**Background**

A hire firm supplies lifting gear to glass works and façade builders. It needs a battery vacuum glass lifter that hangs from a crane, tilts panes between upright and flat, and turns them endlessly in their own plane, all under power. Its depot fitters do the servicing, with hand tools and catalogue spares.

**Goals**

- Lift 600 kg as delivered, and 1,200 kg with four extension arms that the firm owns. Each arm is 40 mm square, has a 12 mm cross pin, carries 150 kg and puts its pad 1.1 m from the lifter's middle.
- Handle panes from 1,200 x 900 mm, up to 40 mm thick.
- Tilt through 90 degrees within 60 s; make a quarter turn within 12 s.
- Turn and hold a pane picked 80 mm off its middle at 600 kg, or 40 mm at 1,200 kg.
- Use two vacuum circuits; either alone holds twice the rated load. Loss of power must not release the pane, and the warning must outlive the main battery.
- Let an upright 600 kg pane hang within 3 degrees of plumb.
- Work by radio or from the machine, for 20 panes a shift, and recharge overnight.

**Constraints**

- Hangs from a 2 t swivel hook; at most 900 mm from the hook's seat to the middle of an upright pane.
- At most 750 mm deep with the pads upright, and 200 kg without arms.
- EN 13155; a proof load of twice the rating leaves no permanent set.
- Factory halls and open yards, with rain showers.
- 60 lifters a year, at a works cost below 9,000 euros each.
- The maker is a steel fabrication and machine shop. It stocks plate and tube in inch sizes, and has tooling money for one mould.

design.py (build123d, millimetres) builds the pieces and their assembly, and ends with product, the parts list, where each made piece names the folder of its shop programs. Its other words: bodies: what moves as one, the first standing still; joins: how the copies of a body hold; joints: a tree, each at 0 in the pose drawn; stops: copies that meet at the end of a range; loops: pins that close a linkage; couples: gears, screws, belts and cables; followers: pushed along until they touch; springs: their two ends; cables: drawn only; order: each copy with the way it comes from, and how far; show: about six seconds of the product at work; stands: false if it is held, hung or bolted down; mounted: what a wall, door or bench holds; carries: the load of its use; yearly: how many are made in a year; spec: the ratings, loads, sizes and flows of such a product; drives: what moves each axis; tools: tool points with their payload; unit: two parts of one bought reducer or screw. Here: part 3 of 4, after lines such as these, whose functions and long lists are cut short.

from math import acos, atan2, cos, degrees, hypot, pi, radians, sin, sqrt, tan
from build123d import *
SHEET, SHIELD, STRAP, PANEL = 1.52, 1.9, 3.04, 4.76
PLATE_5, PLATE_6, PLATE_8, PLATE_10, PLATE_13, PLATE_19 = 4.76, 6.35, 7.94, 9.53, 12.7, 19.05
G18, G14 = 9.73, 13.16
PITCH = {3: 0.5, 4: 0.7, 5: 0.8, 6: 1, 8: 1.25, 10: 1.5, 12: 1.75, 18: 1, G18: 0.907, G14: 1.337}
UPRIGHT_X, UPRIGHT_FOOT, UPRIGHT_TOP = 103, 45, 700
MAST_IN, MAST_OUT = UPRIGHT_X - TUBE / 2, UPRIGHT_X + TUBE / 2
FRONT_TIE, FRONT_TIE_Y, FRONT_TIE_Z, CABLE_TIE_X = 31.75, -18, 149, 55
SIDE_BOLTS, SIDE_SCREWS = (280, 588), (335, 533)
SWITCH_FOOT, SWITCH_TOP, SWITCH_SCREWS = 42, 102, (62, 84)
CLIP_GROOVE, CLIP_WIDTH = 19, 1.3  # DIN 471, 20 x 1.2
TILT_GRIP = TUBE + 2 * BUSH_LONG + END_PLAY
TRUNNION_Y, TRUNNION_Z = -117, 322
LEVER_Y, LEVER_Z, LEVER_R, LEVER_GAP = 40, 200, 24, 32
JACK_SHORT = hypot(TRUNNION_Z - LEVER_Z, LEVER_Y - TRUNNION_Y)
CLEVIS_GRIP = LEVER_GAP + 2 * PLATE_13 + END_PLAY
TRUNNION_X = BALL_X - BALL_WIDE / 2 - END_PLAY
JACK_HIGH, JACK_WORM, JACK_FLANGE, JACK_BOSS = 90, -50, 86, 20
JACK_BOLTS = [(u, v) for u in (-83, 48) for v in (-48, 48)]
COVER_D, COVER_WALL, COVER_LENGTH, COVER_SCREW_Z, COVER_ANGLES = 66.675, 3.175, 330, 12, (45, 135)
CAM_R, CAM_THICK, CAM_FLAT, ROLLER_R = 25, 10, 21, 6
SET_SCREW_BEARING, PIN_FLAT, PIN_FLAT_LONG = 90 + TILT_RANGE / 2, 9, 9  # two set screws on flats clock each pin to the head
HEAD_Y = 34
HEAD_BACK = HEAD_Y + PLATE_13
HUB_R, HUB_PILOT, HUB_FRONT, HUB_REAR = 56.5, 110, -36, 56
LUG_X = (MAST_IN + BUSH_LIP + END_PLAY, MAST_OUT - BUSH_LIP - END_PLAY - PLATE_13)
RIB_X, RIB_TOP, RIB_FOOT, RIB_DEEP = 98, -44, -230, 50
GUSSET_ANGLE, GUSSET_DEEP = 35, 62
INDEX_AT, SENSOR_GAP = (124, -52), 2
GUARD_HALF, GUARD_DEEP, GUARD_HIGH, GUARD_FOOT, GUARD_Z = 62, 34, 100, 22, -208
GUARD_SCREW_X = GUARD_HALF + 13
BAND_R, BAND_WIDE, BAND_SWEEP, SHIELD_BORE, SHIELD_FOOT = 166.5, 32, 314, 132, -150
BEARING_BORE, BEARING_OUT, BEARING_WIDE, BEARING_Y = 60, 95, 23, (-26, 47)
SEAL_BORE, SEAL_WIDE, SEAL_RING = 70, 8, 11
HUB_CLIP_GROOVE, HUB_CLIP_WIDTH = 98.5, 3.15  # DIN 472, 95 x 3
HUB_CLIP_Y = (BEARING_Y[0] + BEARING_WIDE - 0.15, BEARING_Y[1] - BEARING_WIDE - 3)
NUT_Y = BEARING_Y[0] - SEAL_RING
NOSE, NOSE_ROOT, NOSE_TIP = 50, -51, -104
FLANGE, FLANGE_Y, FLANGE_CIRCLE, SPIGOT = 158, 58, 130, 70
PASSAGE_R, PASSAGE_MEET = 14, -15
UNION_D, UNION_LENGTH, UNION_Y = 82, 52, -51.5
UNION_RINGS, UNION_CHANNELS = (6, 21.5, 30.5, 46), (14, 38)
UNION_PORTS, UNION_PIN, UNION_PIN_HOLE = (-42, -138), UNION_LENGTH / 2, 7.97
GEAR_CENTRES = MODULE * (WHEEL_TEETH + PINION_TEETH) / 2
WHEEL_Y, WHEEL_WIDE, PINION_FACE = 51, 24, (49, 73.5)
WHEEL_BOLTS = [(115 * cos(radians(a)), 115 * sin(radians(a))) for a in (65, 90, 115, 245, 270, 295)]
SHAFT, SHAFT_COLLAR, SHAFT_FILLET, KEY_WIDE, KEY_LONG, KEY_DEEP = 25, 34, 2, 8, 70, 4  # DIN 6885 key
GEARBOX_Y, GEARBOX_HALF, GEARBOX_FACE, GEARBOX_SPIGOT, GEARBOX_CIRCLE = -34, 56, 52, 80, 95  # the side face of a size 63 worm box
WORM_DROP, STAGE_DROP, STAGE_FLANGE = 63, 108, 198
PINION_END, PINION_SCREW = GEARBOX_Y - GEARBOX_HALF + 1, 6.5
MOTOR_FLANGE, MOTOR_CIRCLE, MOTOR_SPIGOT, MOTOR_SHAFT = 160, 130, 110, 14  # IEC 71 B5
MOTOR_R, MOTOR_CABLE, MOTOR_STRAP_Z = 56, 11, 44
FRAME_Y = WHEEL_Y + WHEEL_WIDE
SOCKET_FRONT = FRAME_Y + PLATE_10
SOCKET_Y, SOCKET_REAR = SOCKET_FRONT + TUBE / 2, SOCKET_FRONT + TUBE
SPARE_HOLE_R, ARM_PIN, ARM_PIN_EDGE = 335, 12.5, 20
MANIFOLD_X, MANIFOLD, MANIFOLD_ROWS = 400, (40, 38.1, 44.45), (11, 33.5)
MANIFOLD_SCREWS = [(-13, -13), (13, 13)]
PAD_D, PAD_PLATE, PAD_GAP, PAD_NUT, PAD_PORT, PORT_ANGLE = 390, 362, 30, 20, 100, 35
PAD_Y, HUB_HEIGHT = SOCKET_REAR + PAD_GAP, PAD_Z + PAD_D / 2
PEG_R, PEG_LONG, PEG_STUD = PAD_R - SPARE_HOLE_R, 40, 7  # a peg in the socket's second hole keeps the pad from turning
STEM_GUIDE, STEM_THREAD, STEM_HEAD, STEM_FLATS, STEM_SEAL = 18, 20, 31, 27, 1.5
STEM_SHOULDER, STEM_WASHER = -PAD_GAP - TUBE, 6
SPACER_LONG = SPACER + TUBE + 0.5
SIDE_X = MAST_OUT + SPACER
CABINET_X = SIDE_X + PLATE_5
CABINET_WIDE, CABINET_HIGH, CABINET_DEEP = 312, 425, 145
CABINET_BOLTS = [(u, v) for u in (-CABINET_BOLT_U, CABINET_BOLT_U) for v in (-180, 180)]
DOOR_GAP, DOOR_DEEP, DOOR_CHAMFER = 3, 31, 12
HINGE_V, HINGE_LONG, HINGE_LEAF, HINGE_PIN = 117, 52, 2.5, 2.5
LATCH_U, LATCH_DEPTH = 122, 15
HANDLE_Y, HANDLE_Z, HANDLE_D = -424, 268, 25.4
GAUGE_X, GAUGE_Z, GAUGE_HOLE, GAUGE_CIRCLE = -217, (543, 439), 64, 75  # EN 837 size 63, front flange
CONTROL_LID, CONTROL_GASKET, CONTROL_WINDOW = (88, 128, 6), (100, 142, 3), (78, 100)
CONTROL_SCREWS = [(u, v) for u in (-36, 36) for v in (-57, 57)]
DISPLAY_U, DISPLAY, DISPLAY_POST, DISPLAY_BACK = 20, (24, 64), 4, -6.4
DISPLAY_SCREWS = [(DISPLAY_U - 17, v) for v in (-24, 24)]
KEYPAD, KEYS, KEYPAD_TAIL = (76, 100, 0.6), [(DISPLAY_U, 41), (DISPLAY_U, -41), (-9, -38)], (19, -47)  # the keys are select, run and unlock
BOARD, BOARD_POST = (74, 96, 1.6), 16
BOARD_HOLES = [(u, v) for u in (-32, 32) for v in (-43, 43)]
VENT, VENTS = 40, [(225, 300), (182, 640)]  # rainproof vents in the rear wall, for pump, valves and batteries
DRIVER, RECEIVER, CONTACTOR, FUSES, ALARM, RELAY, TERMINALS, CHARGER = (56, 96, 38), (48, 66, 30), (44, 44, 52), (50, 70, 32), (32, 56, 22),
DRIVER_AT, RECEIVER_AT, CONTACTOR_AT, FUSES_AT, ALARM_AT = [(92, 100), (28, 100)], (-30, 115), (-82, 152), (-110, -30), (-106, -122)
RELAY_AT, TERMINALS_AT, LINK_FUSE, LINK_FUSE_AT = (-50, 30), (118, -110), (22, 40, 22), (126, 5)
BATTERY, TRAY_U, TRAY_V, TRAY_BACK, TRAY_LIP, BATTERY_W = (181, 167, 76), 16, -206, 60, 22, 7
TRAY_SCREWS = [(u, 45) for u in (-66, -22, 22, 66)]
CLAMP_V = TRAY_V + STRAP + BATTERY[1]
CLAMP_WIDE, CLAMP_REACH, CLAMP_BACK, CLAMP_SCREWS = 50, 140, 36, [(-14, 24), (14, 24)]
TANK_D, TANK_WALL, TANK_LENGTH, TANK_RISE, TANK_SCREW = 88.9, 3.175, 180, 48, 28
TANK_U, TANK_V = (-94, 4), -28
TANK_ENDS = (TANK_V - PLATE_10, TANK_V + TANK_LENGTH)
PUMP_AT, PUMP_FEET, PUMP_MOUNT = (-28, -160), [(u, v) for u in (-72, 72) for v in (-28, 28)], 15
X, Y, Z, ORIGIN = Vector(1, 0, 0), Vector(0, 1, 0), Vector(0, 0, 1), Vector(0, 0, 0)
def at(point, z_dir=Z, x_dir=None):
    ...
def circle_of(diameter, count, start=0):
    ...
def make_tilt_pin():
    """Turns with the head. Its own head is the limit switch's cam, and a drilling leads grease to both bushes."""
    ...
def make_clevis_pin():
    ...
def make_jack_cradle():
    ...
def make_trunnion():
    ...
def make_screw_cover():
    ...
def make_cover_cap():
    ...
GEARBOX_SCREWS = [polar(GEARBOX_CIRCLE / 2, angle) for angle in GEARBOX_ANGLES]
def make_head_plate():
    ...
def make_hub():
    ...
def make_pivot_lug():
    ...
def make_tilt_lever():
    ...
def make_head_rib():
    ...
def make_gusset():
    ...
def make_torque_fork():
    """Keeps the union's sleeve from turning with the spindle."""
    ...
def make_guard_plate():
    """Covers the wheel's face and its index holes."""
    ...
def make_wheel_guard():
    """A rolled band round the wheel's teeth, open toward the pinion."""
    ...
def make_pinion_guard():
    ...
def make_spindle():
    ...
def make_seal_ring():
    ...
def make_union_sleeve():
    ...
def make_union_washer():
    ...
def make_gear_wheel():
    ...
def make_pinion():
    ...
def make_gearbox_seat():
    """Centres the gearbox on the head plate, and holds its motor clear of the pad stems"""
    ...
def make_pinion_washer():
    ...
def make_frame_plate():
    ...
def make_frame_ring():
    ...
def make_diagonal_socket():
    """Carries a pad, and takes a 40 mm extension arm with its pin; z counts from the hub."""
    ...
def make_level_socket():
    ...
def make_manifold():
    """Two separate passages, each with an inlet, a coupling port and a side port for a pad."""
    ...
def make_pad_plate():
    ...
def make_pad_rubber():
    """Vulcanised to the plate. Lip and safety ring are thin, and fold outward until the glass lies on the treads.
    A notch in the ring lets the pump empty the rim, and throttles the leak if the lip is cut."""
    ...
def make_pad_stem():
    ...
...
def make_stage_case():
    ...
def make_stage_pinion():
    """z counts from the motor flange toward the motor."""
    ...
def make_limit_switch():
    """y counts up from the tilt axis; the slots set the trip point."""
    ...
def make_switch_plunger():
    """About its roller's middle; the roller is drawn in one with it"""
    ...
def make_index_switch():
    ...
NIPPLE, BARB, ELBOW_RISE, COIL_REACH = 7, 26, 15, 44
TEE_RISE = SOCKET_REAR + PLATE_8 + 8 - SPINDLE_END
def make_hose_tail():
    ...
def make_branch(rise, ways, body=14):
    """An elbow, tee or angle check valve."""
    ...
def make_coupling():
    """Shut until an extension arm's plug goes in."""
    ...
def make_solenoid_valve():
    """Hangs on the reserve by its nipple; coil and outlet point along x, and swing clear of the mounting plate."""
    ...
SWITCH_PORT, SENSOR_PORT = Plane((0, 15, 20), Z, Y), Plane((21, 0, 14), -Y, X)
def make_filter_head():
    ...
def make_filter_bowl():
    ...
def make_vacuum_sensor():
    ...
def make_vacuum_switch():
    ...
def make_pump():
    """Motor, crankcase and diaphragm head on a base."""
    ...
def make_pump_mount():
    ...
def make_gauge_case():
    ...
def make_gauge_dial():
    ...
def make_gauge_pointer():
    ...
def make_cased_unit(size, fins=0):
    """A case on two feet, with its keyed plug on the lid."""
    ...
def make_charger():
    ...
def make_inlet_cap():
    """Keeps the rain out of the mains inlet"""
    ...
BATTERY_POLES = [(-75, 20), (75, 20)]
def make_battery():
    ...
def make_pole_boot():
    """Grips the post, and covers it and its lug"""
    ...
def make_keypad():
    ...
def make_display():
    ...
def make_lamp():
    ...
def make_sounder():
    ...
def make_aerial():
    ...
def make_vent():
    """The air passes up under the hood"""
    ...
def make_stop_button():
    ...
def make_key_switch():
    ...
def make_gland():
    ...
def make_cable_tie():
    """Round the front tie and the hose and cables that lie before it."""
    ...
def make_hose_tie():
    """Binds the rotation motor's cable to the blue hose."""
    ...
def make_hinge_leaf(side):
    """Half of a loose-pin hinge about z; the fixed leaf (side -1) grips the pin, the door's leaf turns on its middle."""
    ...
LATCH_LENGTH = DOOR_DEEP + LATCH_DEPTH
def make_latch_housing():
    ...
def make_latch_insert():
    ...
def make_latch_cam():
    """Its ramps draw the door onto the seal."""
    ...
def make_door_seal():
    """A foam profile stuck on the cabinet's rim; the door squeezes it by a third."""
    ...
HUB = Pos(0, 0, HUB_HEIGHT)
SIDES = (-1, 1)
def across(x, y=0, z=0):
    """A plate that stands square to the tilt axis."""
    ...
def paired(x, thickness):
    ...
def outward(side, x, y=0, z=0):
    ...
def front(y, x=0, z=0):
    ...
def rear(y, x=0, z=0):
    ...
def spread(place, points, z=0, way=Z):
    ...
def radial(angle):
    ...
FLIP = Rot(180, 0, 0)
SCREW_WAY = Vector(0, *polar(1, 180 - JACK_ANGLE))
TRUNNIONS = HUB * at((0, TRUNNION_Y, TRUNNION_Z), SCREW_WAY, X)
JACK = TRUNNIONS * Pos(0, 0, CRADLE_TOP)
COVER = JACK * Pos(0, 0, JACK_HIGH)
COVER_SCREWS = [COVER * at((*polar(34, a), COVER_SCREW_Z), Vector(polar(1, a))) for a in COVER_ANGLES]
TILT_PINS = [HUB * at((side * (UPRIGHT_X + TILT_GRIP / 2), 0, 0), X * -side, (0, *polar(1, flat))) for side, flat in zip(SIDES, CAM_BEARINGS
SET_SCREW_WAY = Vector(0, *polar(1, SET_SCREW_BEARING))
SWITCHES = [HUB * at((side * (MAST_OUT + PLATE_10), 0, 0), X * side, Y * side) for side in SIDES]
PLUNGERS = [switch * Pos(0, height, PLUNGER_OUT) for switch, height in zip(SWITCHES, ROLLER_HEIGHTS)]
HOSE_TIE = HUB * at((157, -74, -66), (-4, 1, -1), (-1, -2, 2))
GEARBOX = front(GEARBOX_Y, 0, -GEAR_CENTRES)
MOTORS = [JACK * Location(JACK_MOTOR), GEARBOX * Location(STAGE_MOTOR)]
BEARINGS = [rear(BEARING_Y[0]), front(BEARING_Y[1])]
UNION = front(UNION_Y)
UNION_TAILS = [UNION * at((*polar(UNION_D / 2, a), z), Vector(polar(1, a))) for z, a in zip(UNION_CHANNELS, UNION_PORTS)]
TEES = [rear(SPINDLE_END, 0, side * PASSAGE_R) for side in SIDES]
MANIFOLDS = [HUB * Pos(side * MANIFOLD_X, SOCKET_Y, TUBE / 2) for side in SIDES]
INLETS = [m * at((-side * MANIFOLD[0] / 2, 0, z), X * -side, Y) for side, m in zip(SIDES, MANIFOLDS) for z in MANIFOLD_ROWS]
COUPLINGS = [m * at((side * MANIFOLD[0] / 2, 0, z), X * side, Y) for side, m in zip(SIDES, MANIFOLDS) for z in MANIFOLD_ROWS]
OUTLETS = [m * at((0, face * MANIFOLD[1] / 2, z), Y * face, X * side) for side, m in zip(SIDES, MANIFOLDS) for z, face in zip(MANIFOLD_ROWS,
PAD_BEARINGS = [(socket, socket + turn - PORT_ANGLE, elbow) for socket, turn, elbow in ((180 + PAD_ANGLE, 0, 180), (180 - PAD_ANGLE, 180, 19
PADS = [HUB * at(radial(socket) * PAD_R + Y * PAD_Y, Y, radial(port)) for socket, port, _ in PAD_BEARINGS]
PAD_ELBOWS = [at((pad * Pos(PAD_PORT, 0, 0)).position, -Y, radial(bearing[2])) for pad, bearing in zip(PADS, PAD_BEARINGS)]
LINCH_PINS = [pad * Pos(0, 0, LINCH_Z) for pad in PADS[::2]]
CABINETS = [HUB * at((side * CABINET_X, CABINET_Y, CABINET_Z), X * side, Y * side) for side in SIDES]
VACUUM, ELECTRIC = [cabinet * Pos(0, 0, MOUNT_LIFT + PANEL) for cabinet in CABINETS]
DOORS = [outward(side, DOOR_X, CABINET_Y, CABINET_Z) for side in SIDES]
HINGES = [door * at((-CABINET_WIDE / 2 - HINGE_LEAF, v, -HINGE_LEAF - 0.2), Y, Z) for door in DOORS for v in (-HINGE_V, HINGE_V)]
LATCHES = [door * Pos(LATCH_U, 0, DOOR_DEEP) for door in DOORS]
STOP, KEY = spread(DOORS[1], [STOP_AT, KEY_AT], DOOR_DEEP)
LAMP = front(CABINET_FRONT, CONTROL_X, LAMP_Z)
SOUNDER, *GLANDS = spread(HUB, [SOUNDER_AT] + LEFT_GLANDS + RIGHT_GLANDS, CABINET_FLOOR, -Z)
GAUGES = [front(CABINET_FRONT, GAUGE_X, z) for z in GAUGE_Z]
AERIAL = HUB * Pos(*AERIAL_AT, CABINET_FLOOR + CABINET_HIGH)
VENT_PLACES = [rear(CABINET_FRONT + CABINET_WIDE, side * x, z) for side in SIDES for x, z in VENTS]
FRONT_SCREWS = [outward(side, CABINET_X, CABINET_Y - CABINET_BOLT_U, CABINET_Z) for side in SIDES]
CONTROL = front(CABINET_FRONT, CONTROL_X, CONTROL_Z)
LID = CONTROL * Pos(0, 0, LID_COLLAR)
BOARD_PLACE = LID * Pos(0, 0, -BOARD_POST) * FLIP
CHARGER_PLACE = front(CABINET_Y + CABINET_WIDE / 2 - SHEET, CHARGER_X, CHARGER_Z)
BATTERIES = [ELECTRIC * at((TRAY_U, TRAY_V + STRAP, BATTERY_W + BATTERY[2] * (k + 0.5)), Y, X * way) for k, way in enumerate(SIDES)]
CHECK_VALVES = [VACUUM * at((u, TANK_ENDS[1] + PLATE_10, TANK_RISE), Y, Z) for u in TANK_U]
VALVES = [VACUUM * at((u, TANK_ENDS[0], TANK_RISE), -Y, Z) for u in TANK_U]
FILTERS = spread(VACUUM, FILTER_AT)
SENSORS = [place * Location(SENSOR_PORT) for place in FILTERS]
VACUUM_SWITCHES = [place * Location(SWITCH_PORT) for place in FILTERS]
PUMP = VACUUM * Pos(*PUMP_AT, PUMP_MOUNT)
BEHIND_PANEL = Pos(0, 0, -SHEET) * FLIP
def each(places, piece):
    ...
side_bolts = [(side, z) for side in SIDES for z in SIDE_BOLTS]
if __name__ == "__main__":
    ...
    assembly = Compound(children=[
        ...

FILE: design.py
        *each(TILT_PINS, make_tilt_pin()),  # Tilt pin
        *each([pin * Pos(0, 0, -CAM_THICK) * FLIP for pin in TILT_PINS], make_grease_nipple()),  # Grease nipple
        across(-CLEVIS_GRIP / 2, LEVER_Y, LEVER_Z) * make_clevis_pin(),  # Clevis pin-1
        *each([outward(-side, TILT_GRIP / 2 - UPRIGHT_X) for side in SIDES] + [across(CLEVIS_GRIP / 2, LEVER_Y, LEVER_Z)], make_circlip(CLIP_GROOVE, 25, 1.2)),  # Pin circlip
        *each([HUB * at(X * side * (x + PLATE_13 / 2) + SET_SCREW_WAY * (PIN_FLAT + 16), SET_SCREW_WAY) for x in LUG_X for side in SIDES], make_set_screw(6, 16)),  # Pin set screw
        *each(SWITCHES, make_limit_switch()),  # Limit switch
        *each(PLUNGERS, make_switch_plunger()),  # Switch plunger
        *each([outward(side, MAST_OUT + PLATE_10 + 22, 0, z) for side in SIDES for z in SWITCH_SCREWS], make_cap_screw(4, 30)),  # Switch screw

        JACK * Pos(0, 0, -PLATE_19) * make_jack_cradle(),  # Jack cradle-1
        *each([outward(side, TRUNNION_X, TRUNNION_Y, TRUNNION_Z) for side in SIDES], make_trunnion()),  # Trunnion
        JACK * make_jack_housing(),  # Jack housing-1
        JACK * make_jack_wheel(),  # Jack wheel-1
        *each([JACK * Pos(0, 0, z) for z in (11, 60)], make_ring(40, 68, 19)),  # Jack thrust bearing
        MOTORS[0] * make_jack_worm(),  # Jack worm-1
        TRUNNIONS * Pos(0, 0, -JACK_SHORT) * make_jack_screw(),  # Jack screw-1
        *each(spread(JACK, JACK_BOLTS, JACK_HIGH), make_ring(10.5, 20, 2)),  # Jack washer
        *each(spread(JACK, JACK_BOLTS, JACK_HIGH + 2), make_bolt(10, 110)),  # Jack bolt
        COVER * make_screw_cover(),  # Screw cover-1
        COVER * Pos(0, 0, COVER_LENGTH) * make_cover_cap(),  # Cover cap-1
        *each(COVER_SCREWS, make_set_screw(4, 4)),  # Cover set screw

        *each(MOTORS, make_motor_stator()),  # Motor stator
        *each(MOTORS, make_motor_rotor()),  # Motor rotor
        *each([motor * Pos(0, 0, z) for motor in MOTORS for z in (4, 128)], make_ring(15, 35, 11)),  # Motor bearing
        *each([motor * Pos(0, 0, 141) for motor in MOTORS], make_ring(15.4, 84, 20)),  # Motor brake
        *each([motor * Rot(0, 0, 45 + 90 * k) for motor in MOTORS for k in range(4)], make_brush_cover()),  # Brush cover
        *each(MOTORS, make_motor_cap()),  # Motor cap
        MOTORS[1] * Pos(0, 0, MOTOR_STRAP_Z) * make_motor_strap(),  # Motor strap-1
        HOSE_TIE * make_hose_tie(),  # Hose tie-1
        *each([motor * Rot(0, 0, 45 + 90 * k) * Pos(0, MOTOR_CIRCLE / 2, 10) for motor in MOTORS for k in range(4)], make_bolt(8, 20)),  # Motor bolt

        front(HEAD_BACK) * make_head_plate(),  # Head plate-1
        rear(0) * make_hub(),  # Hub-1
        *each([p for x in LUG_X for p in paired(x, PLATE_13)], make_pivot_lug()),  # Pivot lug
        *each(paired(LEVER_GAP / 2, PLATE_13), make_tilt_lever()),  # Tilt lever
        *each([p * Pos(HEAD_Y, 0, 0) for p in paired(RIB_X, PLATE_8)], make_head_rib()),  # Head rib
        *each([front(HEAD_Y) * Rot(0, 0, a) * at((HUB_R, PLATE_8 / 2, 0), -Y, X) for a in (180 + GUSSET_ANGLE, -GUSSET_ANGLE)], make_gusset()),  # Gusset
        HUB * Pos(0, 0, HUB_R) * make_torque_fork(),  # Torque fork-1
        *each([rear(HUB_CLIP_Y[0] + 0.15), rear(HUB_CLIP_Y[1])], make_circlip(84, HUB_CLIP_GROOVE, 3)),  # Hub circlip
        *each(BEARINGS, make_bearing_cup()),  # Bearing cup
        *each(BEARINGS, make_bearing_cone()),  # Bearing cone
        rear(HUB_FRONT) * make_lip_seal(SEAL_BORE, BEARING_OUT),  # Lip seal-1
        front(HUB_REAR) * make_rear_seal(),  # Rear seal-1
        front(HEAD_Y, *INDEX_AT) * make_index_switch(),  # Index switch-1

        front(HEAD_Y, 0, -GEAR_CENTRES) * make_gearbox_seat(),  # Gearbox seat-1
        GEARBOX * make_gearbox_case(),  # Gearbox case-1
        GEARBOX * make_stage_case(),  # Stage case-1
        GEARBOX * make_gearbox_wheel(),  # Gearbox wheel-1
        *each([GEARBOX * Pos(0, 0, z) for z in (-37, 22)], make_ring(40, 68, 15)),  # Gearbox bearing
        GEARBOX * Pos(0, 0, 43 + SEAL_WIDE) * FLIP * make_lip_seal(40, 70.3),  # Gearbox seal-1
        GEARBOX * at((0, -WORM_DROP, 0), X) * make_gearbox_worm(),  # Gearbox worm-1
        MOTORS[1] * make_stage_pinion(),  # Stage pinion-1
        *each(spread(front(HEAD_BACK - 0.04, 0, -GEAR_CENTRES), GEARBOX_SCREWS, 0, -Z), make_countersunk_screw(8, 40)),  # Gearbox screw
        rear(0, 0, -GEAR_CENTRES) * make_pinion(),  # Pinion-1
        across(SHAFT / 2 - KEY_DEEP, GEARBOX_Y, -GEAR_CENTRES) * make_key(),  # Key-1
        GEARBOX * Pos(0, 0, GEARBOX_HALF) * make_pinion_washer(),  # Pinion washer-1
        *each(spread(GEARBOX, [(0, -PINION_SCREW), (0, PINION_SCREW)], GEARBOX_HALF + PLATE_5), make_cap_screw(5, 16)),  # Pinion screw
        front(HEAD_BACK + SHIELD) * make_guard_plate(),  # Guard plate-1
        rear(HEAD_BACK + SHIELD) * Rot(0, 0, 270 - BAND_SWEEP / 2) * make_wheel_guard(),  # Wheel guard-1
        rear(HEAD_BACK, 0, GUARD_Z) * make_pinion_guard(),  # Pinion guard-1
        *each([rear(HEAD_BACK + SHEET, side * GUARD_SCREW_X, GUARD_Z) for side in SIDES], make_button_screw(5, 10)),  # Guard screw

        rear(0) * make_spindle(),  # Spindle-1
        *each([front(NOSE_TIP, 0, side * PASSAGE_R) for side in SIDES], make_set_screw(12, 8)),  # Passage plug
        rear(NUT_Y) * make_seal_ring(),  # Seal ring-1
        front(NUT_Y) * make_tab_washer(),  # Tab washer-1
        front(NUT_Y - 1.5) * make_locknut(),  # Locknut-1
        UNION * make_union_sleeve(),  # Union sleeve-1
        *each([UNION * Pos(0, 0, z) for z in UNION_RINGS], make_o_ring()),  # Union O-ring
        UNION * at((0, UNION_D / 2 - 8, UNION_PIN), Y) * make_pin(8, 0, 28),  # Torque pin-1
        front(NOSE_TIP) * make_union_washer(),  # Union washer-1
        front(NOSE_TIP - PLATE_5) * make_button_screw(8, 16),  # Union screw-1
        rear(WHEEL_Y) * make_gear_wheel(),  # Gear wheel-1
        rear(FRAME_Y) * make_frame_plate(),  # Frame plate-1
        rear(SOCKET_REAR) * make_frame_ring(),  # Frame ring-1
        *each([HUB * at(Y * SOCKET_Y, radial(bearing[0]), Y) for bearing in PAD_BEARINGS], make_diagonal_socket()),  # Diagonal socket
        *each([HUB * at(Y * SOCKET_Y, X * side, Y * side) for side in SIDES], make_level_socket()),  # Level socket
        *each(spread(rear(SOCKET_FRONT), circle_of(FLANGE_CIRCLE, 6, 30)), make_cap_screw(12, 25)),  # Spindle screw
        *each(spread(rear(SOCKET_FRONT), WHEEL_BOLTS), make_cap_screw(10, 25)),  # Wheel screw
        *each(MANIFOLDS, make_manifold()),  # Manifold
        *each([p for m in MANIFOLDS for p in spread(m, MANIFOLD_SCREWS, MANIFOLD[2])], make_ring(4.3, 9, 0.8)),  # Manifold washer
        *each([p for m in MANIFOLDS for p in spread(m, MANIFOLD_SCREWS, MANIFOLD[2] + 0.8)], make_cap_screw(4, 50)),  # Manifold screw
        *each(TEES, make_branch(TEE_RISE, (X, -X))),  # Tee
        *each(INLETS + UNION_TAILS, make_hose_tail()),  # Hose tail
        *each(COUPLINGS, make_coupling()),  # Coupling

        *each(PAD_ELBOWS + OUTLETS, make_branch(ELBOW_RISE, (X,))),  # Elbow

        *each(PADS, make_pad_plate()),  # Pad plate
        *each(PADS, make_pad_rubber()),  # Pad rubber
        *each(PADS, make_pad_stem()),  # Pad stem
        *each([pad * Pos(0, 0, PLATE_8) for pad in PADS], make_ring(20.7, 28, STEM_SEAL)),  # Bonded washer
        *each([pad * FLIP for pad in PADS], make_nut(STEM_THREAD, PAD_NUT)),  # Pad nut
        *each([HUB * at(radial(bearing[0]) * SPARE_HOLE_R + Y * PAD_Y, -Y, radial(bearing[0] + 90)) for bearing in PAD_BEARINGS], make_pad_peg()),  # Pad peg
        *each([pad * FLIP for pad in PADS], make_pad_spring()),  # Pad spring
        *each([pad * Pos(0, 0, STEM_SHOULDER) * FLIP for pad in PADS], make_ring(13, 30, STEM_WASHER)),  # Stem washer
        *each([pad * Pos(0, 0, STEM_SHOULDER - STEM_WASHER) * FLIP for pad in PADS], make_nut(12, 10.8, 3.6)),  # Stem nut
        *each(LINCH_PINS, make_linch_pin()),  # Linch pin
        *each(LINCH_PINS, make_linch_ring()),  # Linch ring

        *each(paired(SIDE_X, PLATE_5), make_side_plate()),  # Side plate
        *each([outward(side, SIDE_X - SPACER_LONG, 0, z) for side, z in side_bolts], make_spacer()),  # Spacer
        *each([outward(side, MAST_OUT, 0, z) for side in SIDES for z in SIDE_SCREWS], make_side_boss()),  # Side boss
        *each([outward(side, CABINET_X, 0, z) for side in SIDES for z in SIDE_SCREWS], make_bolt(8, 16)),  # Side screw
        *each([outward(side, CABINET_X, 0, z) for side, z in side_bolts], make_bolt(8, 80)),  # Side bolt
        *each([outward(-side, SPACER_LONG - SIDE_X, 0, z) for side, z in side_bolts], make_nut(8, 6.8, 2.4)),  # Side nut
        across(0, HANDLE_Y, HANDLE_Z) * make_handle(),  # Handle-1
        *each([outward(side, CABINET_X + 8, HANDLE_Y, HANDLE_Z) for side in SIDES], make_pin(8, -30, 0)),  # Handle stud
        *each([outward(side, CABINET_X, HANDLE_Y, HANDLE_Z) for side in SIDES], make_dome_nut()),  # Dome nut
        CABINETS[0] * make_vacuum_cabinet(),  # Vacuum cabinet-1
        CABINETS[1] * make_control_cabinet(),  # Control cabinet-1
        *each([p for cabinet in CABINETS for p in spread(cabinet, CABINET_BOLTS, -PLATE_5, -Z)], make_bolt(8, 25)),  # Cabinet bolt
        *each([p for cabinet in CABINETS for p in spread(cabinet, CABINET_BOLTS, SHEET)] + [p * Pos(0, 0, SHEET) for p in FRONT_SCREWS], make_nut(8, 4)),  # Cabinet nut
        *each([p * Pos(0, 0, -PLATE_5) * FLIP for p in FRONT_SCREWS], make_button_screw(8, 10)),  # Cabinet screw
        *each(spread(VACUUM, CABINET_BOLTS) + spread(ELECTRIC, CABINET_BOLTS), make_nut(8, 6.8, 2.4)),  # Plate nut
        DOORS[0] * make_vacuum_door(),  # Vacuum door-1
        DOORS[1] * make_control_door(),  # Control door-1
        *each([door * Pos(0, 0, -DOOR_GAP) for door in DOORS], make_door_seal()),  # Door seal
        *each(HINGES, make_hinge_leaf(-1)),  # Fixed leaf
        *each(HINGES, make_hinge_leaf(1)),  # Door leaf
        *each(HINGES, make_pin(HINGE_PIN + 0.04, -HINGE_LONG / 2, HINGE_LONG / 2)),  # Hinge pin
        *each(LATCHES, make_latch_housing()),  # Latch housing
        *each(LATCHES, make_latch_insert()),  # Latch insert
        *each([latch * Pos(0, 0, -LATCH_LENGTH - STRAP) for latch in LATCHES], make_latch_cam()),  # Latch cam
        *each([latch * Pos(0, 0, -LATCH_LENGTH - STRAP) * FLIP for latch in LATCHES], make_button_screw(5, 10)),  # Cam screw
        *each([door * Pos(CABINET_WIDE / 2 - SHEET, 0, -LATCH_DEPTH) for door in DOORS], make_latch_keeper()),  # Latch keeper
        *each(GLANDS, make_gland()),  # Gland
        *each([across(side * CABLE_TIE_X, FRONT_TIE_Y, FRONT_TIE_Z) for side in SIDES], make_cable_tie()),  # Cable tie
        *each([gland * BEHIND_PANEL for gland in GLANDS], make_nut(20, 5, flats=24)),  # Gland nut
        *each([p * BEHIND_PANEL for p in (*LATCHES, STOP, KEY, LAMP, SOUNDER, AERIAL)], make_nut(22, 5, flats=27)),  # Panel nut
        *each(VENT_PLACES, make_vent()),  # Vent
        *each([vent * BEHIND_PANEL * Rot(0, 0, 90) for vent in VENT_PLACES], make_nut(VENT, 5, flats=46)),  # Vent nut

        VACUUM * Pos(0, 0, -PANEL) * make_vacuum_plate(),  # Vacuum plate-1
        *each([VACUUM * at((u, TANK_V, TANK_RISE), Y, X) for u in TANK_U], make_reserve_tube()),  # Reserve tube
        *each([VACUUM * at((u, v, TANK_RISE), Y, X) for u in TANK_U for v in TANK_ENDS], make_reserve_end()),  # Reserve end
        *each(CHECK_VALVES, make_branch(26, (X,), 16)),  # Check valve
        *each(VALVES, make_solenoid_valve()),  # Solenoid valve
        *each(FILTERS, make_filter_head()),  # Filter head
        *each([place * at((0, -15, 21), -Y) for place in FILTERS], make_filter_bowl()),  # Filter bowl
        *each(SENSORS, make_vacuum_sensor()),  # Vacuum sensor
        *each(VACUUM_SWITCHES, make_vacuum_switch()),  # Vacuum switch
        *each(spread(VACUUM, TANK_SCREWS, -PANEL, -Z), make_button_screw(5, 12)),  # Back screw
        PUMP * make_pump(),  # Pump-1
        *each(spread(PUMP, PUMP_FEET, -PUMP_MOUNT), make_pump_mount()),  # Pump mount
        VACUUM * Pos(*TERMINALS_AT) * make_cased_unit(TERMINALS),  # Terminal block-1
        *each(spread(PUMP, PUMP_FEET, 3) + spread(VACUUM, VACUUM_FEET, 3) + spread(ELECTRIC, CONTROL_FEET, 3), make_button_screw(4, 8)),  # Unit screw
        *each(GAUGES, make_gauge_case()),  # Gauge case
        *each(GAUGES, make_gauge_dial()),  # Gauge dial
        *each(GAUGES, make_gauge_pointer()),  # Gauge pointer
        *each(GAUGES, make_pin(56, 3.5, 6.5)),  # Gauge window
        *each([p for gauge in GAUGES for p in spread(gauge, circle_of(GAUGE_CIRCLE, 3, 90), 1.5)], make_button_screw(3, 8)),  # Gauge screw
        *each([p for gauge in GAUGES for p in spread(gauge, circle_of(GAUGE_CIRCLE, 3, 90), -SHEET, -Z)], make_nut(3, 2.4)),  # Gauge nut

        ELECTRIC * Pos(0, 0, -PANEL) * make_electrical_plate(),  # Electrical plate-1
        *each(spread(ELECTRIC, DRIVER_AT), make_cased_unit(DRIVER, 5)),  # Motor driver
        ELECTRIC * Pos(*RECEIVER_AT) * make_cased_unit(RECEIVER),  # Radio receiver-1
        ELECTRIC * Pos(*CONTACTOR_AT) * make_cased_unit(CONTACTOR),  # Contactor-1
        ELECTRIC * Pos(*FUSES_AT) * make_cased_unit(FUSES),  # Fuse block-1
        ELECTRIC * Pos(*ALARM_AT) * make_cased_unit(ALARM),  # Alarm battery-1
        ELECTRIC * Pos(*RELAY_AT) * make_cased_unit(RELAY),  # Pump relay-1
        ELECTRIC * Pos(*LINK_FUSE_AT) * make_cased_unit(LINK_FUSE),  # Link fuse-1
        ELECTRIC * at((TRAY_U, TRAY_V, 0), Y, -X) * make_battery_tray(),  # Battery tray-1
        *each(spread(ELECTRIC, shifted(TRAY_SCREWS, TRAY_U, TRAY_V), STRAP), make_button_screw(4, 8)),  # Tray screw
        *each(BATTERIES, make_battery()),  # Battery
        *each([p for battery in BATTERIES for p in spread(battery, BATTERY_POLES, BATTERY[1] - 12)], make_pole_boot()),  # Pole boot
        ELECTRIC * at((TRAY_U, CLAMP_V, 0), Y, -X) * make_battery_clamp(),  # Battery clamp-1
        *each(spread(ELECTRIC, shifted(CLAMP_SCREWS, TRAY_U, CLAMP_V), STRAP), make_button_screw(4, 8)),  # Clamp screw
        CHARGER_PLACE * make_charger(),  # Charger-1
        CHARGER_PLACE * make_inlet_cap(),  # Inlet cap-1
        *each(spread(CHARGER_PLACE, feet(CHARGER), -SHEET, -Z), make_button_screw(4, 8)),  # Charger screw
        CONTROL * make_control_gasket(),  # Control gasket-1
        LID * make_control_lid(),  # Control lid-1
        LID * Pos(DISPLAY_U, 0, 0) * make_display(),  # Display-1
        LID * Pos(0, 0, CONTROL_LID[2] - KEYPAD[2]) * make_keypad(),  # Keypad-1
        *each(spread(LID, DISPLAY_SCREWS, DISPLAY_BACK, -Z), make_tapping_screw(9.5)),  # Display screw
        BOARD_PLACE * make_control_board(),  # Control board-1
        *each(spread(BOARD_PLACE, BOARD_HOLES, BOARD[2]), make_tapping_screw(9.5)),  # Board screw
        *each(spread(LID, CONTROL_SCREWS, CONTROL_LID[2] - 2), make_button_screw(4, 12)),  # Lid screw
        *each(spread(CONTROL, CONTROL_SCREWS, -SHEET, -Z), make_nut(4, 3.2)),  # Lid nut
        LAMP * make_lamp(),  # Lamp-1
        SOUNDER * make_sounder(),  # Sounder-1
        AERIAL * make_aerial(),  # Aerial-1
        STOP * make_stop_button(),  # Stop button-1
        KEY * make_key_switch(),  # Key switch-1
    ])


# ---------------------------------------------------------------- pieces

def made(material, finish, *names, **more):
    return {name: {"folder": name.lower().replace(" ", "_"), "material": material, "finish": finish, **more} for name in names}


def bought(label, material, finish, grams, *threads, **more):
    return {"bought": label, "material": material, "finish": finish, "grams": grams, "threads": list(threads), **more}


def standard(label, *names):
    return {name: {"bought": label, "finish": "zinc steel"} for name in names}


def thread(male, size, start, end, pitch=None):
    return {"male": male, "d": size, "pitch": pitch or PITCH[size], "from": list(start), "to": list(end)}


def tapped_at(size, points, start, end):
    return [thread(False, size, (*point, start), (*point, end)) for point in points]


def flange_threads(plane):
    return [thread(False, 8, plane.from_local_coords(spot), plane.from_local_coords((*spot, -11))) for spot in circle_of(MOTOR_CIRCLE, 4, 45)]


S355, ZINC, GREY, SILVER, BLACK = "structural steel S355", "zinc steel", "#c9ced1 paint", "#a9adb3 paint", "black plastic"
JACK_UNIT = "worm gearbox lead screw jack 25 kN, Tr30x6, 30:1, self-locking, with safety nut, wiper, two stop collars and PTFE-bushed eye"
GEARBOX_UNIT = "worm gearbox size 63, 100:1, with 3:1 helical pre-stage"
MOTOR_UNIT = "permanent-magnet DC motor 24 V 400 W 2000 rpm, IEC 71 B5, with spring-applied brake"
GAUGE_UNIT, SHACKLE_UNIT, HOOK_UNIT = "vacuum gauge 63 mm, -1 to 0 bar", "bow shackle 4.75 t with bolt and nut", "swivel hook 2 t"
LATCH_UNIT, FILTER_UNIT, BEARING_UNIT = "quarter-turn latch", "vacuum filter G1/4 with clear bowl", "taper roller bearing 32012, 60 x 95 x 23"
BALL_UNIT, SWITCH_UNIT = "spherical plain bearing GE20 UK, 20 x 35 x 16, PTFE-lined", "roller plunger limit switch, snap action, IP67, 24 V 1 A"
LINCH_UNIT = "linch pin 4.5 with spring ring clip"
PORT, PANEL_THREAD = thread(True, G14, ORIGIN, Z * -NIPPLE), thread(True, 22, ORIGIN, Z * -14, 1.5)

PIECES = {
    **made(S355, ZINC, "Upright", "Cross tube", "Lifting lug", "Jib plate", "Rear tie", "Front tie", "Inner cheek", "Outer cheek", "Bracket seat", "Bracket foot", "Bracket ear", "Jack cradle", "Trunnion",
           "Head plate", "Hub", "Pivot lug", "Tilt lever", "Head rib", "Gusset", "Torque fork", "Frame plate", "Frame ring", "Diagonal socket", "Level socket", "Side plate"),
    **made("mild steel S235", ZINC, "Spacer", "Side boss", "Union washer", "Pinion washer", "Guard plate", "Wheel guard", "Reserve tube", "Reserve end"),
    **made("alloy steel 42CrMo4", ZINC, "Tilt pin", "Clevis pin", "Pad stem", "Spindle"),
    **made("alloy steel 42CrMo4", "blackened steel", "Pinion", "Seal ring"),
    **made("steel C45", "blackened steel", "Gear wheel"),
    "Pivot bush": bought("flanged wrapped bronze bush ISO 3547, 20 x 23 x 11.5, with grease pockets", "bronze", "bronze", 14),
    **made("stainless steel 304", "stainless steel", "Screw cover", "Cover cap"),
    **made("aluminium 6061-T6", "aluminium", "Union sleeve", "Gearbox seat", "Vacuum plate", "Electrical plate"),
    **made("aluminium 6061-T6", "#17509a anodised aluminium", "Manifold"),
    **made("aluminium 6061-T6", "#858c83 anodised aluminium", "Pad plate"),
    **made("aluminium 6061-T6", "black paint", "Handle"),
    **made("steel DC01", GREY, "Vacuum cabinet", "Control cabinet", "Vacuum door", "Control door", "Latch keeper"),
    **made("galvanised steel DX51D", ZINC, "Battery tray", "Battery clamp", "Pinion guard"),
    **made("rubber NBR", "black rubber", "Pad rubber"),
    **made("foam", "black rubber", "Control gasket"),
    **made("stainless steel 304", "stainless steel", "Pad spring"),
    **made("PA12", "#b4b9b8 plastic", "Control lid"),
    **made("FR4", "green plastic", "Control board"),
    **standard("ISO4017 M8x20", "Bracket bolt", "Motor bolt"), **standard("ISO4017 M8x25", "Cabinet bolt"), **standard("ISO4017 M8x16", "Side screw"), **standard("ISO4017 M8x80", "Side bolt"), **standard("ISO4017 M10x110", "Jack bolt"),
    **standard("ISO4762 M4x30", "Switch screw"), **standard("ISO4762 M5x16", "Pinion screw"), **standard("ISO4762 M4x50", "Manifold screw"),
    **standard("ISO4762 M10x25", "Wheel screw"), **standard("ISO4762 M12x25", "Spindle screw"), **standard("ISO10642 M8x40", "Gearbox screw"),
    **standard("ISO7380 M3x8", "Gauge screw"), **standard("ISO7380 M4x8", "Unit screw", "Charger screw", "Tray screw", "Clamp screw"), **standard("ISO7380 M4x12", "Lid screw"),
    **standard("ISO7380 M5x10", "Guard screw", "Cam screw"), **standard("ISO7380 M5x12", "Back screw"), **standard("ISO7380 M8x16", "Union screw"),
    **standard("TAPPING 2.9x9.5", "Display screw", "Board screw"),
    **standard("ISO4026 M4x4", "Cover set screw"), **standard("ISO4026 M6x16", "Pin set screw"), **standard("ISO4026 M12x8", "Passage plug"),
    **standard("ROD M8x30", "Handle stud"), **standard("ISO2338 8x28", "Torque pin"), **standard("ISO7089 M4", "Manifold washer"), **standard("ISO7089 M10", "Jack washer"),
    **standard("ISO4032 M3", "Gauge nut"), **standard("ISO4032 M4", "Lid nut"), **standard("ISO4035 M8", "Cabinet nut"), **standard("DIN1587 M8", "Dome nut"),
    **standard("ISO7040 M8", "Side nut", "Plate nut"), **standard("ISO7040 M12", "Stem nut", "Jib nut"),
    **standard("ISO4017 M12x50", "Jib bolt"), **standard("ISO7380 M8x10", "Cabinet screw"),
    "Union O-ring": {"bought": "ORING 50x3", "material": "rubber NBR"},
    "Pin circlip": bought("circlip DIN 471 20x1.2", "spring steel", "blackened steel", 2),
    "Hub circlip": bought("circlip DIN 472 95x3", "spring steel", "blackened steel", 40),
    "Bearing cup": bought(BEARING_UNIT, "steel", "steel", 210),
    "Bearing cone": bought(BEARING_UNIT, "steel", "steel", 390),
    "Lip seal": bought("shaft seal 70 x 95 x 8", "rubber NBR", "black rubber", 35),
    "Rear seal": bought("steel-cased radial lip seal 70 x 95 x 8, lip outside", "rubber NBR", "black rubber", 35),
    "Trunnion race": bought(BALL_UNIT, "steel", "steel", 30),
    "Trunnion ball": bought(BALL_UNIT, "steel", "steel", 35),
    "Grease nipple": bought("grease nipple DIN 71412 A, G1/8", "brass", "brass", 6, thread(True, G18, ORIGIN, Z * -5.5)),
    "Pad nut": bought("high hexagon nut ISO 8674, M20x1.5", "steel", ZINC, 72, thread(False, STEM_THREAD, ORIGIN, Z * PAD_NUT, 1.5)),
    "Pad peg": bought("hexagon pillar M8 x 40 with stud", "steel", "blackened steel", 48, thread(True, 8, ORIGIN, Z * -PEG_STUD)),
    "Linch pin": bought(LINCH_UNIT, "steel", ZINC, 10),
    "Linch ring": bought(LINCH_UNIT, "spring steel", ZINC, 4, flexible=True),
    "Locknut": bought("locknut KM12, M60x2", "steel", "steel", 170, thread(False, BEARING_BORE, ORIGIN, Z * 11, 2)),
    "Stem washer": bought("heavy washer DIN 7349, 13 x 30 x 6", "steel", ZINC, 27),
    "Tab washer": bought("tab washer MB12", "steel", "steel", 25),
    "Key": bought("parallel key DIN 6885 8x7x70", "steel", "steel", 30),
    "Bonded washer": bought("bonded sealing washer M20", "steel", ZINC, 3),
    "Hook swivel": bought(HOOK_UNIT, "steel", "steel", 190),
    "Hook": bought(HOOK_UNIT, "steel", "steel", 280),
    "Shackle bow": bought(SHACKLE_UNIT, "steel", ZINC, 680),
    "Shackle pin": bought(SHACKLE_UNIT, "steel", "#c0181e paint", 360, thread(True, 22, Z * -64, Z * -SHACKLE_PIN_LONG, 2.5)),
    "Shackle nut": bought(SHACKLE_UNIT, "steel", "#c0181e paint", 60, thread(False, 22, ORIGIN, Z * 15, 2.5)),
    "Split pin": bought(SHACKLE_UNIT, "steel", ZINC, 4),
    "Jack housing": bought(JACK_UNIT, "aluminium", "aluminium", 4200, *flange_threads(JACK_MOTOR)),
    "Jack wheel": bought(JACK_UNIT, "bronze", "bronze", 1150),
    "Jack thrust bearing": bought(JACK_UNIT, "steel", "steel", 270),
    "Jack worm": bought(JACK_UNIT, "steel", "steel", 500),
    "Jack screw": bought(JACK_UNIT, "steel", "blackened steel", 3000),
    "Motor stator": bought(MOTOR_UNIT, "steel", "#b4b9c2 paint", 3600),
    "Motor rotor": bought(MOTOR_UNIT, "steel", "steel", 2000),
    "Motor bearing": bought(MOTOR_UNIT, "steel", "steel", 45),
    "Motor brake": bought(MOTOR_UNIT, "steel", "blackened steel", 650),
    "Brush cover": bought(MOTOR_UNIT, "PA6", BLACK, 10),
    "Motor cap": bought(MOTOR_UNIT, "PA6", BLACK, 10),
    "Gearbox case": bought(GEARBOX_UNIT, "aluminium", SILVER, 3200, *tapped_at(8, GEARBOX_SCREWS, -GEARBOX_FACE, 14 - GEARBOX_FACE)),
    "Stage case": bought(GEARBOX_UNIT, "aluminium", SILVER, 1500, *flange_threads(STAGE_MOTOR)),
    "Gearbox wheel": bought(GEARBOX_UNIT, "bronze", "steel", 2000),
    "Gearbox bearing": bought(GEARBOX_UNIT, "steel", "steel", 190),
    "Gearbox seal": bought(GEARBOX_UNIT, "rubber NBR", "black rubber", 25),
    "Gearbox worm": bought(GEARBOX_UNIT, "steel", "steel", 1000),
    "Stage pinion": bought(GEARBOX_UNIT, "steel", "steel", 250),
    "Limit switch": bought(SWITCH_UNIT, "PA6", BLACK, 60),
    "Switch plunger": bought(SWITCH_UNIT, "stainless steel", "stainless steel", 14),
    "Index switch": bought("inductive sensor M18, 24 V, NPN", "PA6", "#d5dccf plastic", 70, thread(True, 18, ORIGIN, Z * (HEAD_Y - WHEEL_Y + SENSOR_GAP))),
    "Tee": bought("long swivel tee G1/4 for 8 mm hose", "brass", "nickel", 85, PORT),
    "Hose tail": bought("hose tail G1/4 for 8 mm hose", "brass", "nickel", 22, PORT),
    "Elbow": bought("swivel elbow G1/4 for 8 mm hose, with screen", "brass", "nickel", 38, PORT),
    "Coupling": bought("self-closing quick coupling G1/4", "brass", "brass", 85, PORT),
    "Check valve": bought("angle check valve G1/4", "brass", "brass", 60, PORT),
    "Solenoid valve": bought("3/2 solenoid vacuum valve G1/4, normally open, 24 V 4.8 W", "brass", "brass", 300, PORT),
    "Filter head": bought(FILTER_UNIT, "aluminium", "aluminium", 120, *[thread(False, G14, port.origin, port.origin - port.z_dir * 10) for port in (SWITCH_PORT, SENSOR_PORT)]),
    "Filter bowl": bought(FILTER_UNIT, "PC", "clear", 25),
    "Vacuum sensor": bought("vacuum sensor G1/4, -1 to 0 bar, 5 V", "stainless steel", "stainless steel", 60, PORT),
    "Vacuum switch": bought("diaphragm vacuum switch G1/4, closes above -0.6 bar, 42 V 2 A", "brass", "brass", 55, PORT),
    "Pump": bought("twin-head diaphragm vacuum pump 24 V 90 W, 2 x 35 l/min", "aluminium", "dark grey paint", 2600),
    "Pump mount": bought("anti-vibration mount 15 x 15, M4", "rubber NR", "black rubber", 7, thread(True, 4, ORIGIN, Z * -6), thread(False, 4, Z * PUMP_MOUNT, Z * (PUMP_MOUNT - 7))),
    "Gauge case": bought(GAUGE_UNIT, "stainless steel", "stainless steel", 190),
    "Gauge dial": bought(GAUGE_UNIT, "aluminium", "white paint", 10),
    "Gauge pointer": bought(GAUGE_UNIT, "aluminium", "#1c3f66 paint", 1),
    "Gauge window": bought(GAUGE_UNIT, "PC", "clear", 9),
    "Pump relay": bought("relay 24 V 20 A", "PA6", BLACK, 40),
    "Terminal block": bought("terminal block, 12 ways", "PA6", "grey plastic", 35),
    "Motor driver": bought("reversing DC motor driver 24 V 30 A, 60 A peak, with plugs that take coding pins", "aluminium", "aluminium", 260),
    "Radio receiver": bought("radio receiver 868 MHz, 24 V, sold with its handset, with serial output, two-key release relay and aerial socket", "ABS", "yellow plastic", 110),
    "Aerial": bought("puck aerial 868 MHz, IP67, M22 stud, with coaxial lead", "ASA", BLACK, 70, PANEL_THREAD),
    "Keypad": bought("self-adhesive membrane keypad, three keys, 30 V 100 mA, with tail and plug", "PET", "#b4b9b8 plastic", 6),
    "Contactor": bought("DC contactor 24 V 80 A, coil 5 W, with auxiliary contact", "PA6", BLACK, 280),
    "Link fuse": bought("covered fuse holder with 70 A MIDI fuse", "PA6", BLACK, 45),
    "Pole boot": bought("insulating boot for a battery terminal", "rubber EPDM", "black rubber", 3),
    "Vent": bought("hooded labyrinth vent M40x1.5 with filter, IP55", "ASA", "grey plastic", 35, thread(True, VENT, ORIGIN, Z * -9, 1.5)),
    "Vent nut": bought("locknut M40x1.5", "PA6", "grey plastic", 4, thread(False, VENT, ORIGIN, Z * 5, 1.5)),
    "Fuse block": bought("fuse block 24 V with 50 A, 10 A, 10 A and 2 A fuses and minus bar", "PA6", BLACK, 140),
    "Alarm battery": bought("battery box with 9 V alkaline block", "ABS", BLACK, 65),
    "Battery": bought("sealed lead-acid battery 12 V 22 Ah", "ABS", "dark grey plastic", 6200),
    "Charger": bought("cased battery charger 24 V 4 A, double insulated, with fused mains inlet", "ABS V0", BLACK, 550, *tapped_at(4, feet(CHARGER), 0, 9)),
    "Inlet cap": bought("push-in dust cap for an IEC 60320 inlet", "rubber EPDM", "black rubber", 4),
    "Display": bought("display module 5 V, I2C", "ABS", BLACK, 20),
    "Lamp": bought("LED pilot lamp 22 mm, green, 24 V 0.4 W", "PC", "#10d890 plastic", 20, PANEL_THREAD),
    "Sounder": bought("piezo sounder 22 mm, 6 to 28 V 0.2 W", "ABS", BLACK, 25, PANEL_THREAD),
    "Stop button": bought("emergency stop button 22 mm, normally closed, 24 V 3 A", "PA6", "#c0181e plastic", 55, PANEL_THREAD),
    "Key switch": bought("key switch 22 mm, off, on and sprung start, three poles, 24 V 6 A", "zinc", "chrome", 70, PANEL_THREAD),
    "Panel nut": bought("panel nut M22x1.5", "brass", "nickel", 10, thread(False, 22, ORIGIN, Z * 5, 1.5)),
    "Gland": bought("cable gland M20x1.5", "brass", "nickel", 40, thread(True, 20, ORIGIN, Z * -9, 1.5)),
    "Cable tie": bought("cable tie 4.8 x 200", "PA6", BLACK, 1, flexible=True),
    "Hose tie": bought("cable tie 4.8 x 120", "PA6", BLACK, 1, flexible=True),
    "Motor strap": bought("cable tie 7.6 x 450", "PA6", BLACK, 5, flexible=True),
    "Gland nut": bought("gland locknut M20x1.5", "brass", "nickel", 8, thread(False, 20, ORIGIN, Z * 5, 1.5)),
    # Both halves and the pin are sold as one hinge, and are parted to hang the door
    "Fixed leaf": bought("weld-on hinge half 52 mm, two knuckles", "mild steel S235", GREY, 20),
    "Door leaf": bought("weld-on hinge half 52 mm, one knuckle", "mild steel S235", GREY, 18),
    "Hinge pin": bought("knurled hinge pin 2.5 x 52", "stainless steel", "stainless steel", 2),
    "Latch cam": bought("ramped cam for an 8 mm square drive", "steel", ZINC, 14),
    "Latch housing": bought(LATCH_UNIT, "zinc", "chrome", 55, PANEL_THREAD),
    "Latch insert": bought(LATCH_UNIT, "zinc", "chrome", 50, thread(False, 5, Z * (-LATCH_LENGTH - 2.8), Z * (9 - LATCH_LENGTH))),
    "Door seal": bought("door seal, self-adhesive EPDM foam profile", "foam", "black rubber", 25),
}


# ---------------------------------------------------------------- order of assembly

def copies(name, *numbers):
    return [f"{name}-{k}" for k in numbers]


def series(name, count, batch=0):
    """The batch-th run of count copies."""
    return copies(name, *range(batch * count + 1, (batch + 1) * count + 1))


def put(names, way=None, travel=60):
    step = {"put": [names] if isinstance(names, str) else names}
    return step if way is None else {**step, "from": list(way), "travel": travel}


def steer(names, *moves):
    return {**put(names), "path": [list(move) for move in moves]}


def aside(name, steps, way, travel):
    return [{"group": name, "steps": steps}, put("@" + name, way, travel)]


def heading(place, way=Z):
    return (place * Pos(way)).position - place.position


def motor_case(k):
    return [f"Motor stator-{k + 1}", f"Motor brake-{k + 1}", f"Motor cap-{k + 1}", *series("Motor bearing", 2, k), *series("Brush cover", 4, k)]


def motor_steps(k):
    bolts = [steer(name, heading(MOTORS[k]) * 24, heading(MOTORS[k], Vector(way))) for name, way in zip(series("Motor bolt", 4, k), circle_of(240, 4, 135))]
    return [put([*motor_case(k), f"Motor rotor-{k + 1}"], heading(MOTORS[k])), *bolts]


GEARBOX_CASE = ["Gearbox case-1", "Stage case-1", "Gearbox seal-1", *series("Gearbox bearing", 2)]
BOTH = list(enumerate(X * side for side in SIDES))

# Each weldment is plated or painted after its last weld, before bushes and fittings go in
MAST_STEPS = [put("Cross tube-1"), put("Lifting lug-1", X, 100), put("Upright-1", -X), put("Upright-2", X), put("Rear tie-1", Y), put("Front tie-1", -Y)]
for k, out in BOTH:
    MAST_STEPS += [put(f"Inner cheek-{k + 1}", -Y, 70), put(f"Outer cheek-{k + 1}", out), put(f"Bracket seat-{k + 1}", -Y), put(series("Spacer", 2, k) + series("Side boss", 2, k), out)]
for k, out in BOTH:
    MAST_STEPS += [steer(f"Pivot bush-{2 * k + 1}", out * -15, Z * -60), steer(f"Pivot bush-{2 * k + 2}", out * 15, Z * -60)]

# The bearings go in parted: the cups into the hub, the tight cone onto the bare spindle by a sleeve on its ring, the sliding cone last.
HEAD_STEPS = [put("Head plate-1"), put("Hub-1", -Y), put("Tilt lever-1", -Y, 120), put("Torque fork-1", -Y), put("Tilt lever-2", -Y, 120), put(copies("Pivot lug", 1, 2), -Y), put(copies("Pivot lug", 3, 4), -Y),
              put(series("Gusset", 2), -Y, 80), put(series("Head rib", 2), -Y), put("Guard plate-1", Y), put("Wheel guard-1", Y),
              put("Hub circlip-1", -Y), put("Hub circlip-2", Y), put("Bearing cup-1", -Y, 80), put("Bearing cup-2", Y),
              put("Gearbox seat-1", -Y), put([*GEARBOX_CASE, "Gearbox wheel-1", "Gearbox worm-1", "Stage pinion-1"], -Y, 150), put(series("Gearbox screw", 5), Y),
              *aside("pinion", [put("Pinion-1"), put("Key-1", X)], Y, 150), put("Pinion washer-1", -Y), put(series("Pinion screw", 2), -Y),
              *motor_steps(1), put("Index switch-1", -Y)]

FRAME_STEPS = [put("Frame plate-1"), put(series("Level socket", 2), Y), put(series("Diagonal socket", 4), Y), put("Frame ring-1", Y),
               *aside("spindle", [put("Spindle-1"), put("Rear seal-1", -Y, 170), put("Bearing cone-2", -Y, 170)], -Y, 60),
               put(series("Spindle screw", 6), Y, 100), put("Gear wheel-1", -Y, 200), put(series("Wheel screw", 6), Y, 100),
               put(series("Passage plug", 2), -Y), put(series("Tee", 2), Y, 80)]
for k, out in BOTH:
    FRAME_STEPS += [*aside(f"manifold {k + 1}", [put(f"Manifold-{k + 1}"), put(series("Hose tail", 2, k), -out), put(series("Coupling", 2, k), out),
                                                 put(f"Elbow-{2 * k + 5}", Y), put(f"Elbow-{2 * k + 6}", -Y)], Z, 40), put(series("Manifold washer", 2, k), Z), put(series("Manifold screw", 2, k), Z)]

JACK_STEPS = [put("Jack cradle-1"), put("Trunnion-1", -X), put("Trunnion-2", X),
              put(["Jack housing-1", "Jack wheel-1", "Jack worm-1", "Jack screw-1", *series("Jack thrust bearing", 2)], SCREW_WAY, 260),
              put(series("Jack washer", 4), SCREW_WAY), put(series("Jack bolt", 4), SCREW_WAY, 130), *motor_steps(0),
              *aside("cover", [put("Screw cover-1"), put("Cover cap-1", SCREW_WAY)], SCREW_WAY, COVER_LENGTH),
              *[put(f"Cover set screw-{k + 1}", heading(place), 20) for k, place in enumerate(COVER_SCREWS)]]
for k, out in BOTH:
    JACK_STEPS += aside(f"bracket {k + 1}", [put(f"Bracket foot-{k + 1}"), put(f"Bracket ear-{k + 1}", -Y), put([f"Trunnion race-{k + 1}", f"Trunnion ball-{k + 1}"], -out)], out, 40)

VACUUM_STEPS = [put("Vacuum plate-1")]
for k in (0, 1):
    VACUUM_STEPS += aside(f"reserve {k + 1}", [put(f"Reserve tube-{k + 1}"), put(f"Reserve end-{2 * k + 1}", -Z), put(f"Reserve end-{2 * k + 2}", Z),
                                               put(f"Check valve-{k + 1}", Z), put(f"Solenoid valve-{k + 1}", -Z)], -X, 120)
    VACUUM_STEPS += aside(f"filter {k + 1}", [put([f"Filter head-{k + 1}", f"Filter bowl-{k + 1}"]), put(f"Vacuum sensor-{k + 1}", -Y), put(f"Vacuum switch-{k + 1}", Z)], -X, 120)
VACUUM_STEPS += [put(series("Back screw", 8), X), put(series("Pump mount", 4), -X), put(["Pump-1", "Terminal block-1"], -X, 120), put(series("Unit screw", 10), -X, 120)]

ELECTRIC_STEPS = [put("Electrical plate-1"), put([*series("Motor driver", 2), "Radio receiver-1", "Contactor-1", "Fuse block-1", "Alarm battery-1", "Pump relay-1", "Link fuse-1", "Battery tray-1"], X),
                  put([*copies("Unit screw", *range(11, 27)), *series("Tray screw", 4)], X)]


def cabinet_steps(k, out, kind, glands, fittings):
    door = [put(f"{kind} door-1"), put(series("Door leaf", 2, k), -Y),
            put([f"Latch housing-{k + 1}", f"Latch insert-{k + 1}"], out), put(f"Panel nut-{k + 1}", -out), put(f"Latch cam-{k + 1}", -out), put(f"Cam screw-{k + 1}", -out)]
    door += [put(["Stop button-1", "Key switch-1"], X), put(copies("Panel nut", 3, 4), -X)] * k
    return [*aside(f"cabinet {k + 1}", [put(f"{kind} cabinet-1"), put(f"Latch keeper-{k + 1}", out), put(series("Fixed leaf", 2, k), -Y)], out, 60),
            *[steer(series("Cabinet bolt", 4, k)[row::2], out * -26, Z * way * 120) for row, way in enumerate(SIDES)], put(f"Cabinet screw-{k + 1}", -out, 30),
            put([*series("Cabinet nut", 4, k), f"Cabinet nut-{k + 9}"], out, 160), put(series("Vent", 2, k), Y, 30), steer(series("Vent nut", 2, k), Y * -12, out * 160),
            *aside(f"equipment {k + 1}", (VACUUM_STEPS, ELECTRIC_STEPS)[k], out, 160), put(series("Plate nut", 4, k), out, 160),
            put(copies("Gland", *glands), -Z), steer(copies("Gland nut", *glands), Z * 14, out * 160), *fittings, put(f"Door seal-{k + 1}", out),
            {"group": f"door {k + 1}", "steps": door}, steer(f"@door {k + 1}", Y * -9, out * 80), put(series("Hinge pin", 2, k), Z)]


GAUGE_STEPS = [*[put([f"Gauge {name}-{n}" for name in ("case", "dial", "pointer", "window")], -Y) for n in (1, 2)], put(series("Gauge screw", 6), -Y), steer(series("Gauge nut", 6), Y * 46, X * -160)]
CONTROL_STEPS = [steer("Charger-1", Y * -8, X * 120), put([*series("Charger screw", 2), "Inlet cap-1"], Y), put("Control gasket-1", -Y),
                 *aside("control unit", [put("Control lid-1"), put("Display-1", Y), put(series("Display screw", 2), Y), put("Keypad-1", -Y),
                                         put("Control board-1", Y), put(series("Board screw", 4), Y)], -Y, 60),
                 put([*series("Lid screw", 4), "Lamp-1"], -Y), steer([*series("Lid nut", 4), "Panel nut-5"], Y * 42, X * 160), put("Sounder-1", -Z), steer("Panel nut-6", Z * 45, X * 160),
                 put("Aerial-1", Z), steer("Panel nut-7", Z * -20, X * 160),
                 steer("Battery-1", Z * 25, X * 200), steer("Battery-2", Z * 25, X * 120), put("Battery clamp-1", X, 180), put(series("Clamp screw", 2), X, 160),
                 steer(series("Pole boot", 4), Z * 16, X * 160)]

ORDER = [*MAST_STEPS, *aside("head", HEAD_STEPS, Y, 200),
         put("Tilt pin-1", -X, 90), put("Tilt pin-2", X, 90), *[steer(f"Pin circlip-{k + 1}", out * -7, Y * -150) for k, out in BOTH], put(series("Pin set screw", 4), SET_SCREW_WAY),
         put("Grease nipple-1", -X), put("Grease nipple-2", X),
         *aside("tilt drive", JACK_STEPS, -Y, 160), *[steer(series("Bracket bolt", 4, k), Y * -23, out * 120) for k, out in BOTH], put("Clevis pin-1", -X, 160), put("Pin circlip-3", X, 20),
         *aside("frame", FRAME_STEPS, Y, 200), put("Bearing cone-1", -Y, 120), put("Seal ring-1", -Y, 100), put("Lip seal-1", -Y, 100), put("Tab washer-1", -Y, 100), put("Locknut-1", -Y, 100),
         *aside("union", [put("Union sleeve-1"), put(series("Union O-ring", 4), -Y), put("Torque pin-1", Z), *[put(f"Hose tail-{k + 5}", heading(place)) for k, place in enumerate(UNION_TAILS)]], -Y, 70),
         put("Union washer-1", -Y), put("Union screw-1", -Y), put("Pinion guard-1", Y, 120), put(series("Guard screw", 2), Y, 120)]
for n in range(1, 5):  # the rubber is vulcanised onto its plate in the mould
    ORDER += [*aside(f"pad {n}", [put(f"Pad plate-{n}"), put(f"Pad rubber-{n}", Y), put(f"Bonded washer-{n}", Y), put(f"Pad stem-{n}", Y, 130), put(f"Pad nut-{n}", -Y, 120),
                                  put(f"Pad spring-{n}", -Y, 120), put([f"Elbow-{n}", f"Pad peg-{n}"], -Y)], Y, 120), put(f"Stem washer-{n}", -Y, 32), put(f"Stem nut-{n}", -Y, 26)]
ORDER += [put([f"Linch pin-{k + 1}", f"Linch ring-{k + 1}"], heading(pad, -Y), 45) for k, pad in enumerate(PADS[::2])]
for k, out in BOTH:
    ORDER += [put([f"Limit switch-{k + 1}", f"Switch plunger-{k + 1}"], out), put(series("Switch screw", 2, k), out), put(f"Side plate-{k + 1}", out),
              put([*series("Side bolt", 2, k), *series("Side screw", 2, k)], out, 90), steer(f"Side nut-{2 * k + 1}", out * -16, Y * 250), steer(f"Side nut-{2 * k + 2}", out * -16, Y * -250)]
ORDER += [put("Handle-1", -Y), put("Handle stud-1", -X), put("Handle stud-2", X), put("Dome nut-1", -X), put("Dome nut-2", X),
          *cabinet_steps(0, -X, "Vacuum", range(1, 5), GAUGE_STEPS), *cabinet_steps(1, X, "Control", range(5, 10), CONTROL_STEPS),
          {**put([*series("Cable tie", 2), "Motor strap-1", "Hose tie-1"]), "in_place": "tied"}, put(series("Jib plate", 2), Y), put(series("Jib bolt", 2), X), put(series("Jib nut", 2), -X, 30),
          put("Shackle bow-1", Z, 80), put("Shackle pin-1", X, 100), put("Shackle nut-1", -X, 30), put("Split pin-1", Z, 40), steer(["Hook-1", "Hook swivel-1"], Z * -19, Y * 60)]


def named_in(steps):
    return [name for step in steps for name in (named_in(step["steps"]) if "group" in step else step["put"]) if not name.startswith("@")]


# ---------------------------------------------------------------- bodies and joins

MOVING = {
    "tilt rotor": ["Motor rotor-1", "Jack worm-1"],
    "jack wheel": ["Jack wheel-1"],
    "screw": ["Jack screw-1"],
    "jack": ["Jack cradle-1", "Jack housing-1", "Screw cover-1", "Cover cap-1", *motor_case(0), *series("Motor bolt", 4), *series("Trunnion", 2), *series("Jack thrust bearing", 2),
             *series("Jack washer", 4), *series("Jack bolt", 4), *series("Cover set screw", 2), *series("Trunnion ball", 2)],
    "rotation rotor": ["Motor rotor-2", "Stage pinion-1"],
    "worm": ["Gearbox worm-1"],
    "pinion": ["Pinion-1", "Key-1", "Gearbox wheel-1", "Pinion washer-1", *series("Pinion screw", 2)],
    "frame": [*named_in(FRAME_STEPS), "Bearing cone-1", *series("Pad spring", 4), "Seal ring-1", "Tab washer-1", "Locknut-1", "Union washer-1", "Union screw-1"],
    **{f"pad {n}": [f"{name}-{n}" for name in ("Pad plate", "Pad rubber", "Bonded washer", "Pad stem", "Pad nut", "Pad peg", "Elbow", "Stem washer", "Stem nut")] for n in range(1, 5)},
    **{f"plunger {n}": [f"Switch plunger-{n}"] for n in (1, 2)},
    "door 1": ["Vacuum door-1", "Latch housing-1", "Panel nut-1", *series("Door leaf", 2)],
    "door 2": ["Control door-1", "Latch housing-2", "Stop button-1", "Key switch-1", *copies("Panel nut", 2, 3, 4), *series("Door leaf", 2, 1)],
    **{f"latch {n}": [f"Latch insert-{n}", f"Latch cam-{n}", f"Cam screw-{n}"] for n in (1, 2)},
}
MOVING["pad 1"] += ["Linch pin-1", "Linch ring-1"]
MOVING["pad 3"] += ["Linch pin-2", "Linch ring-2"]
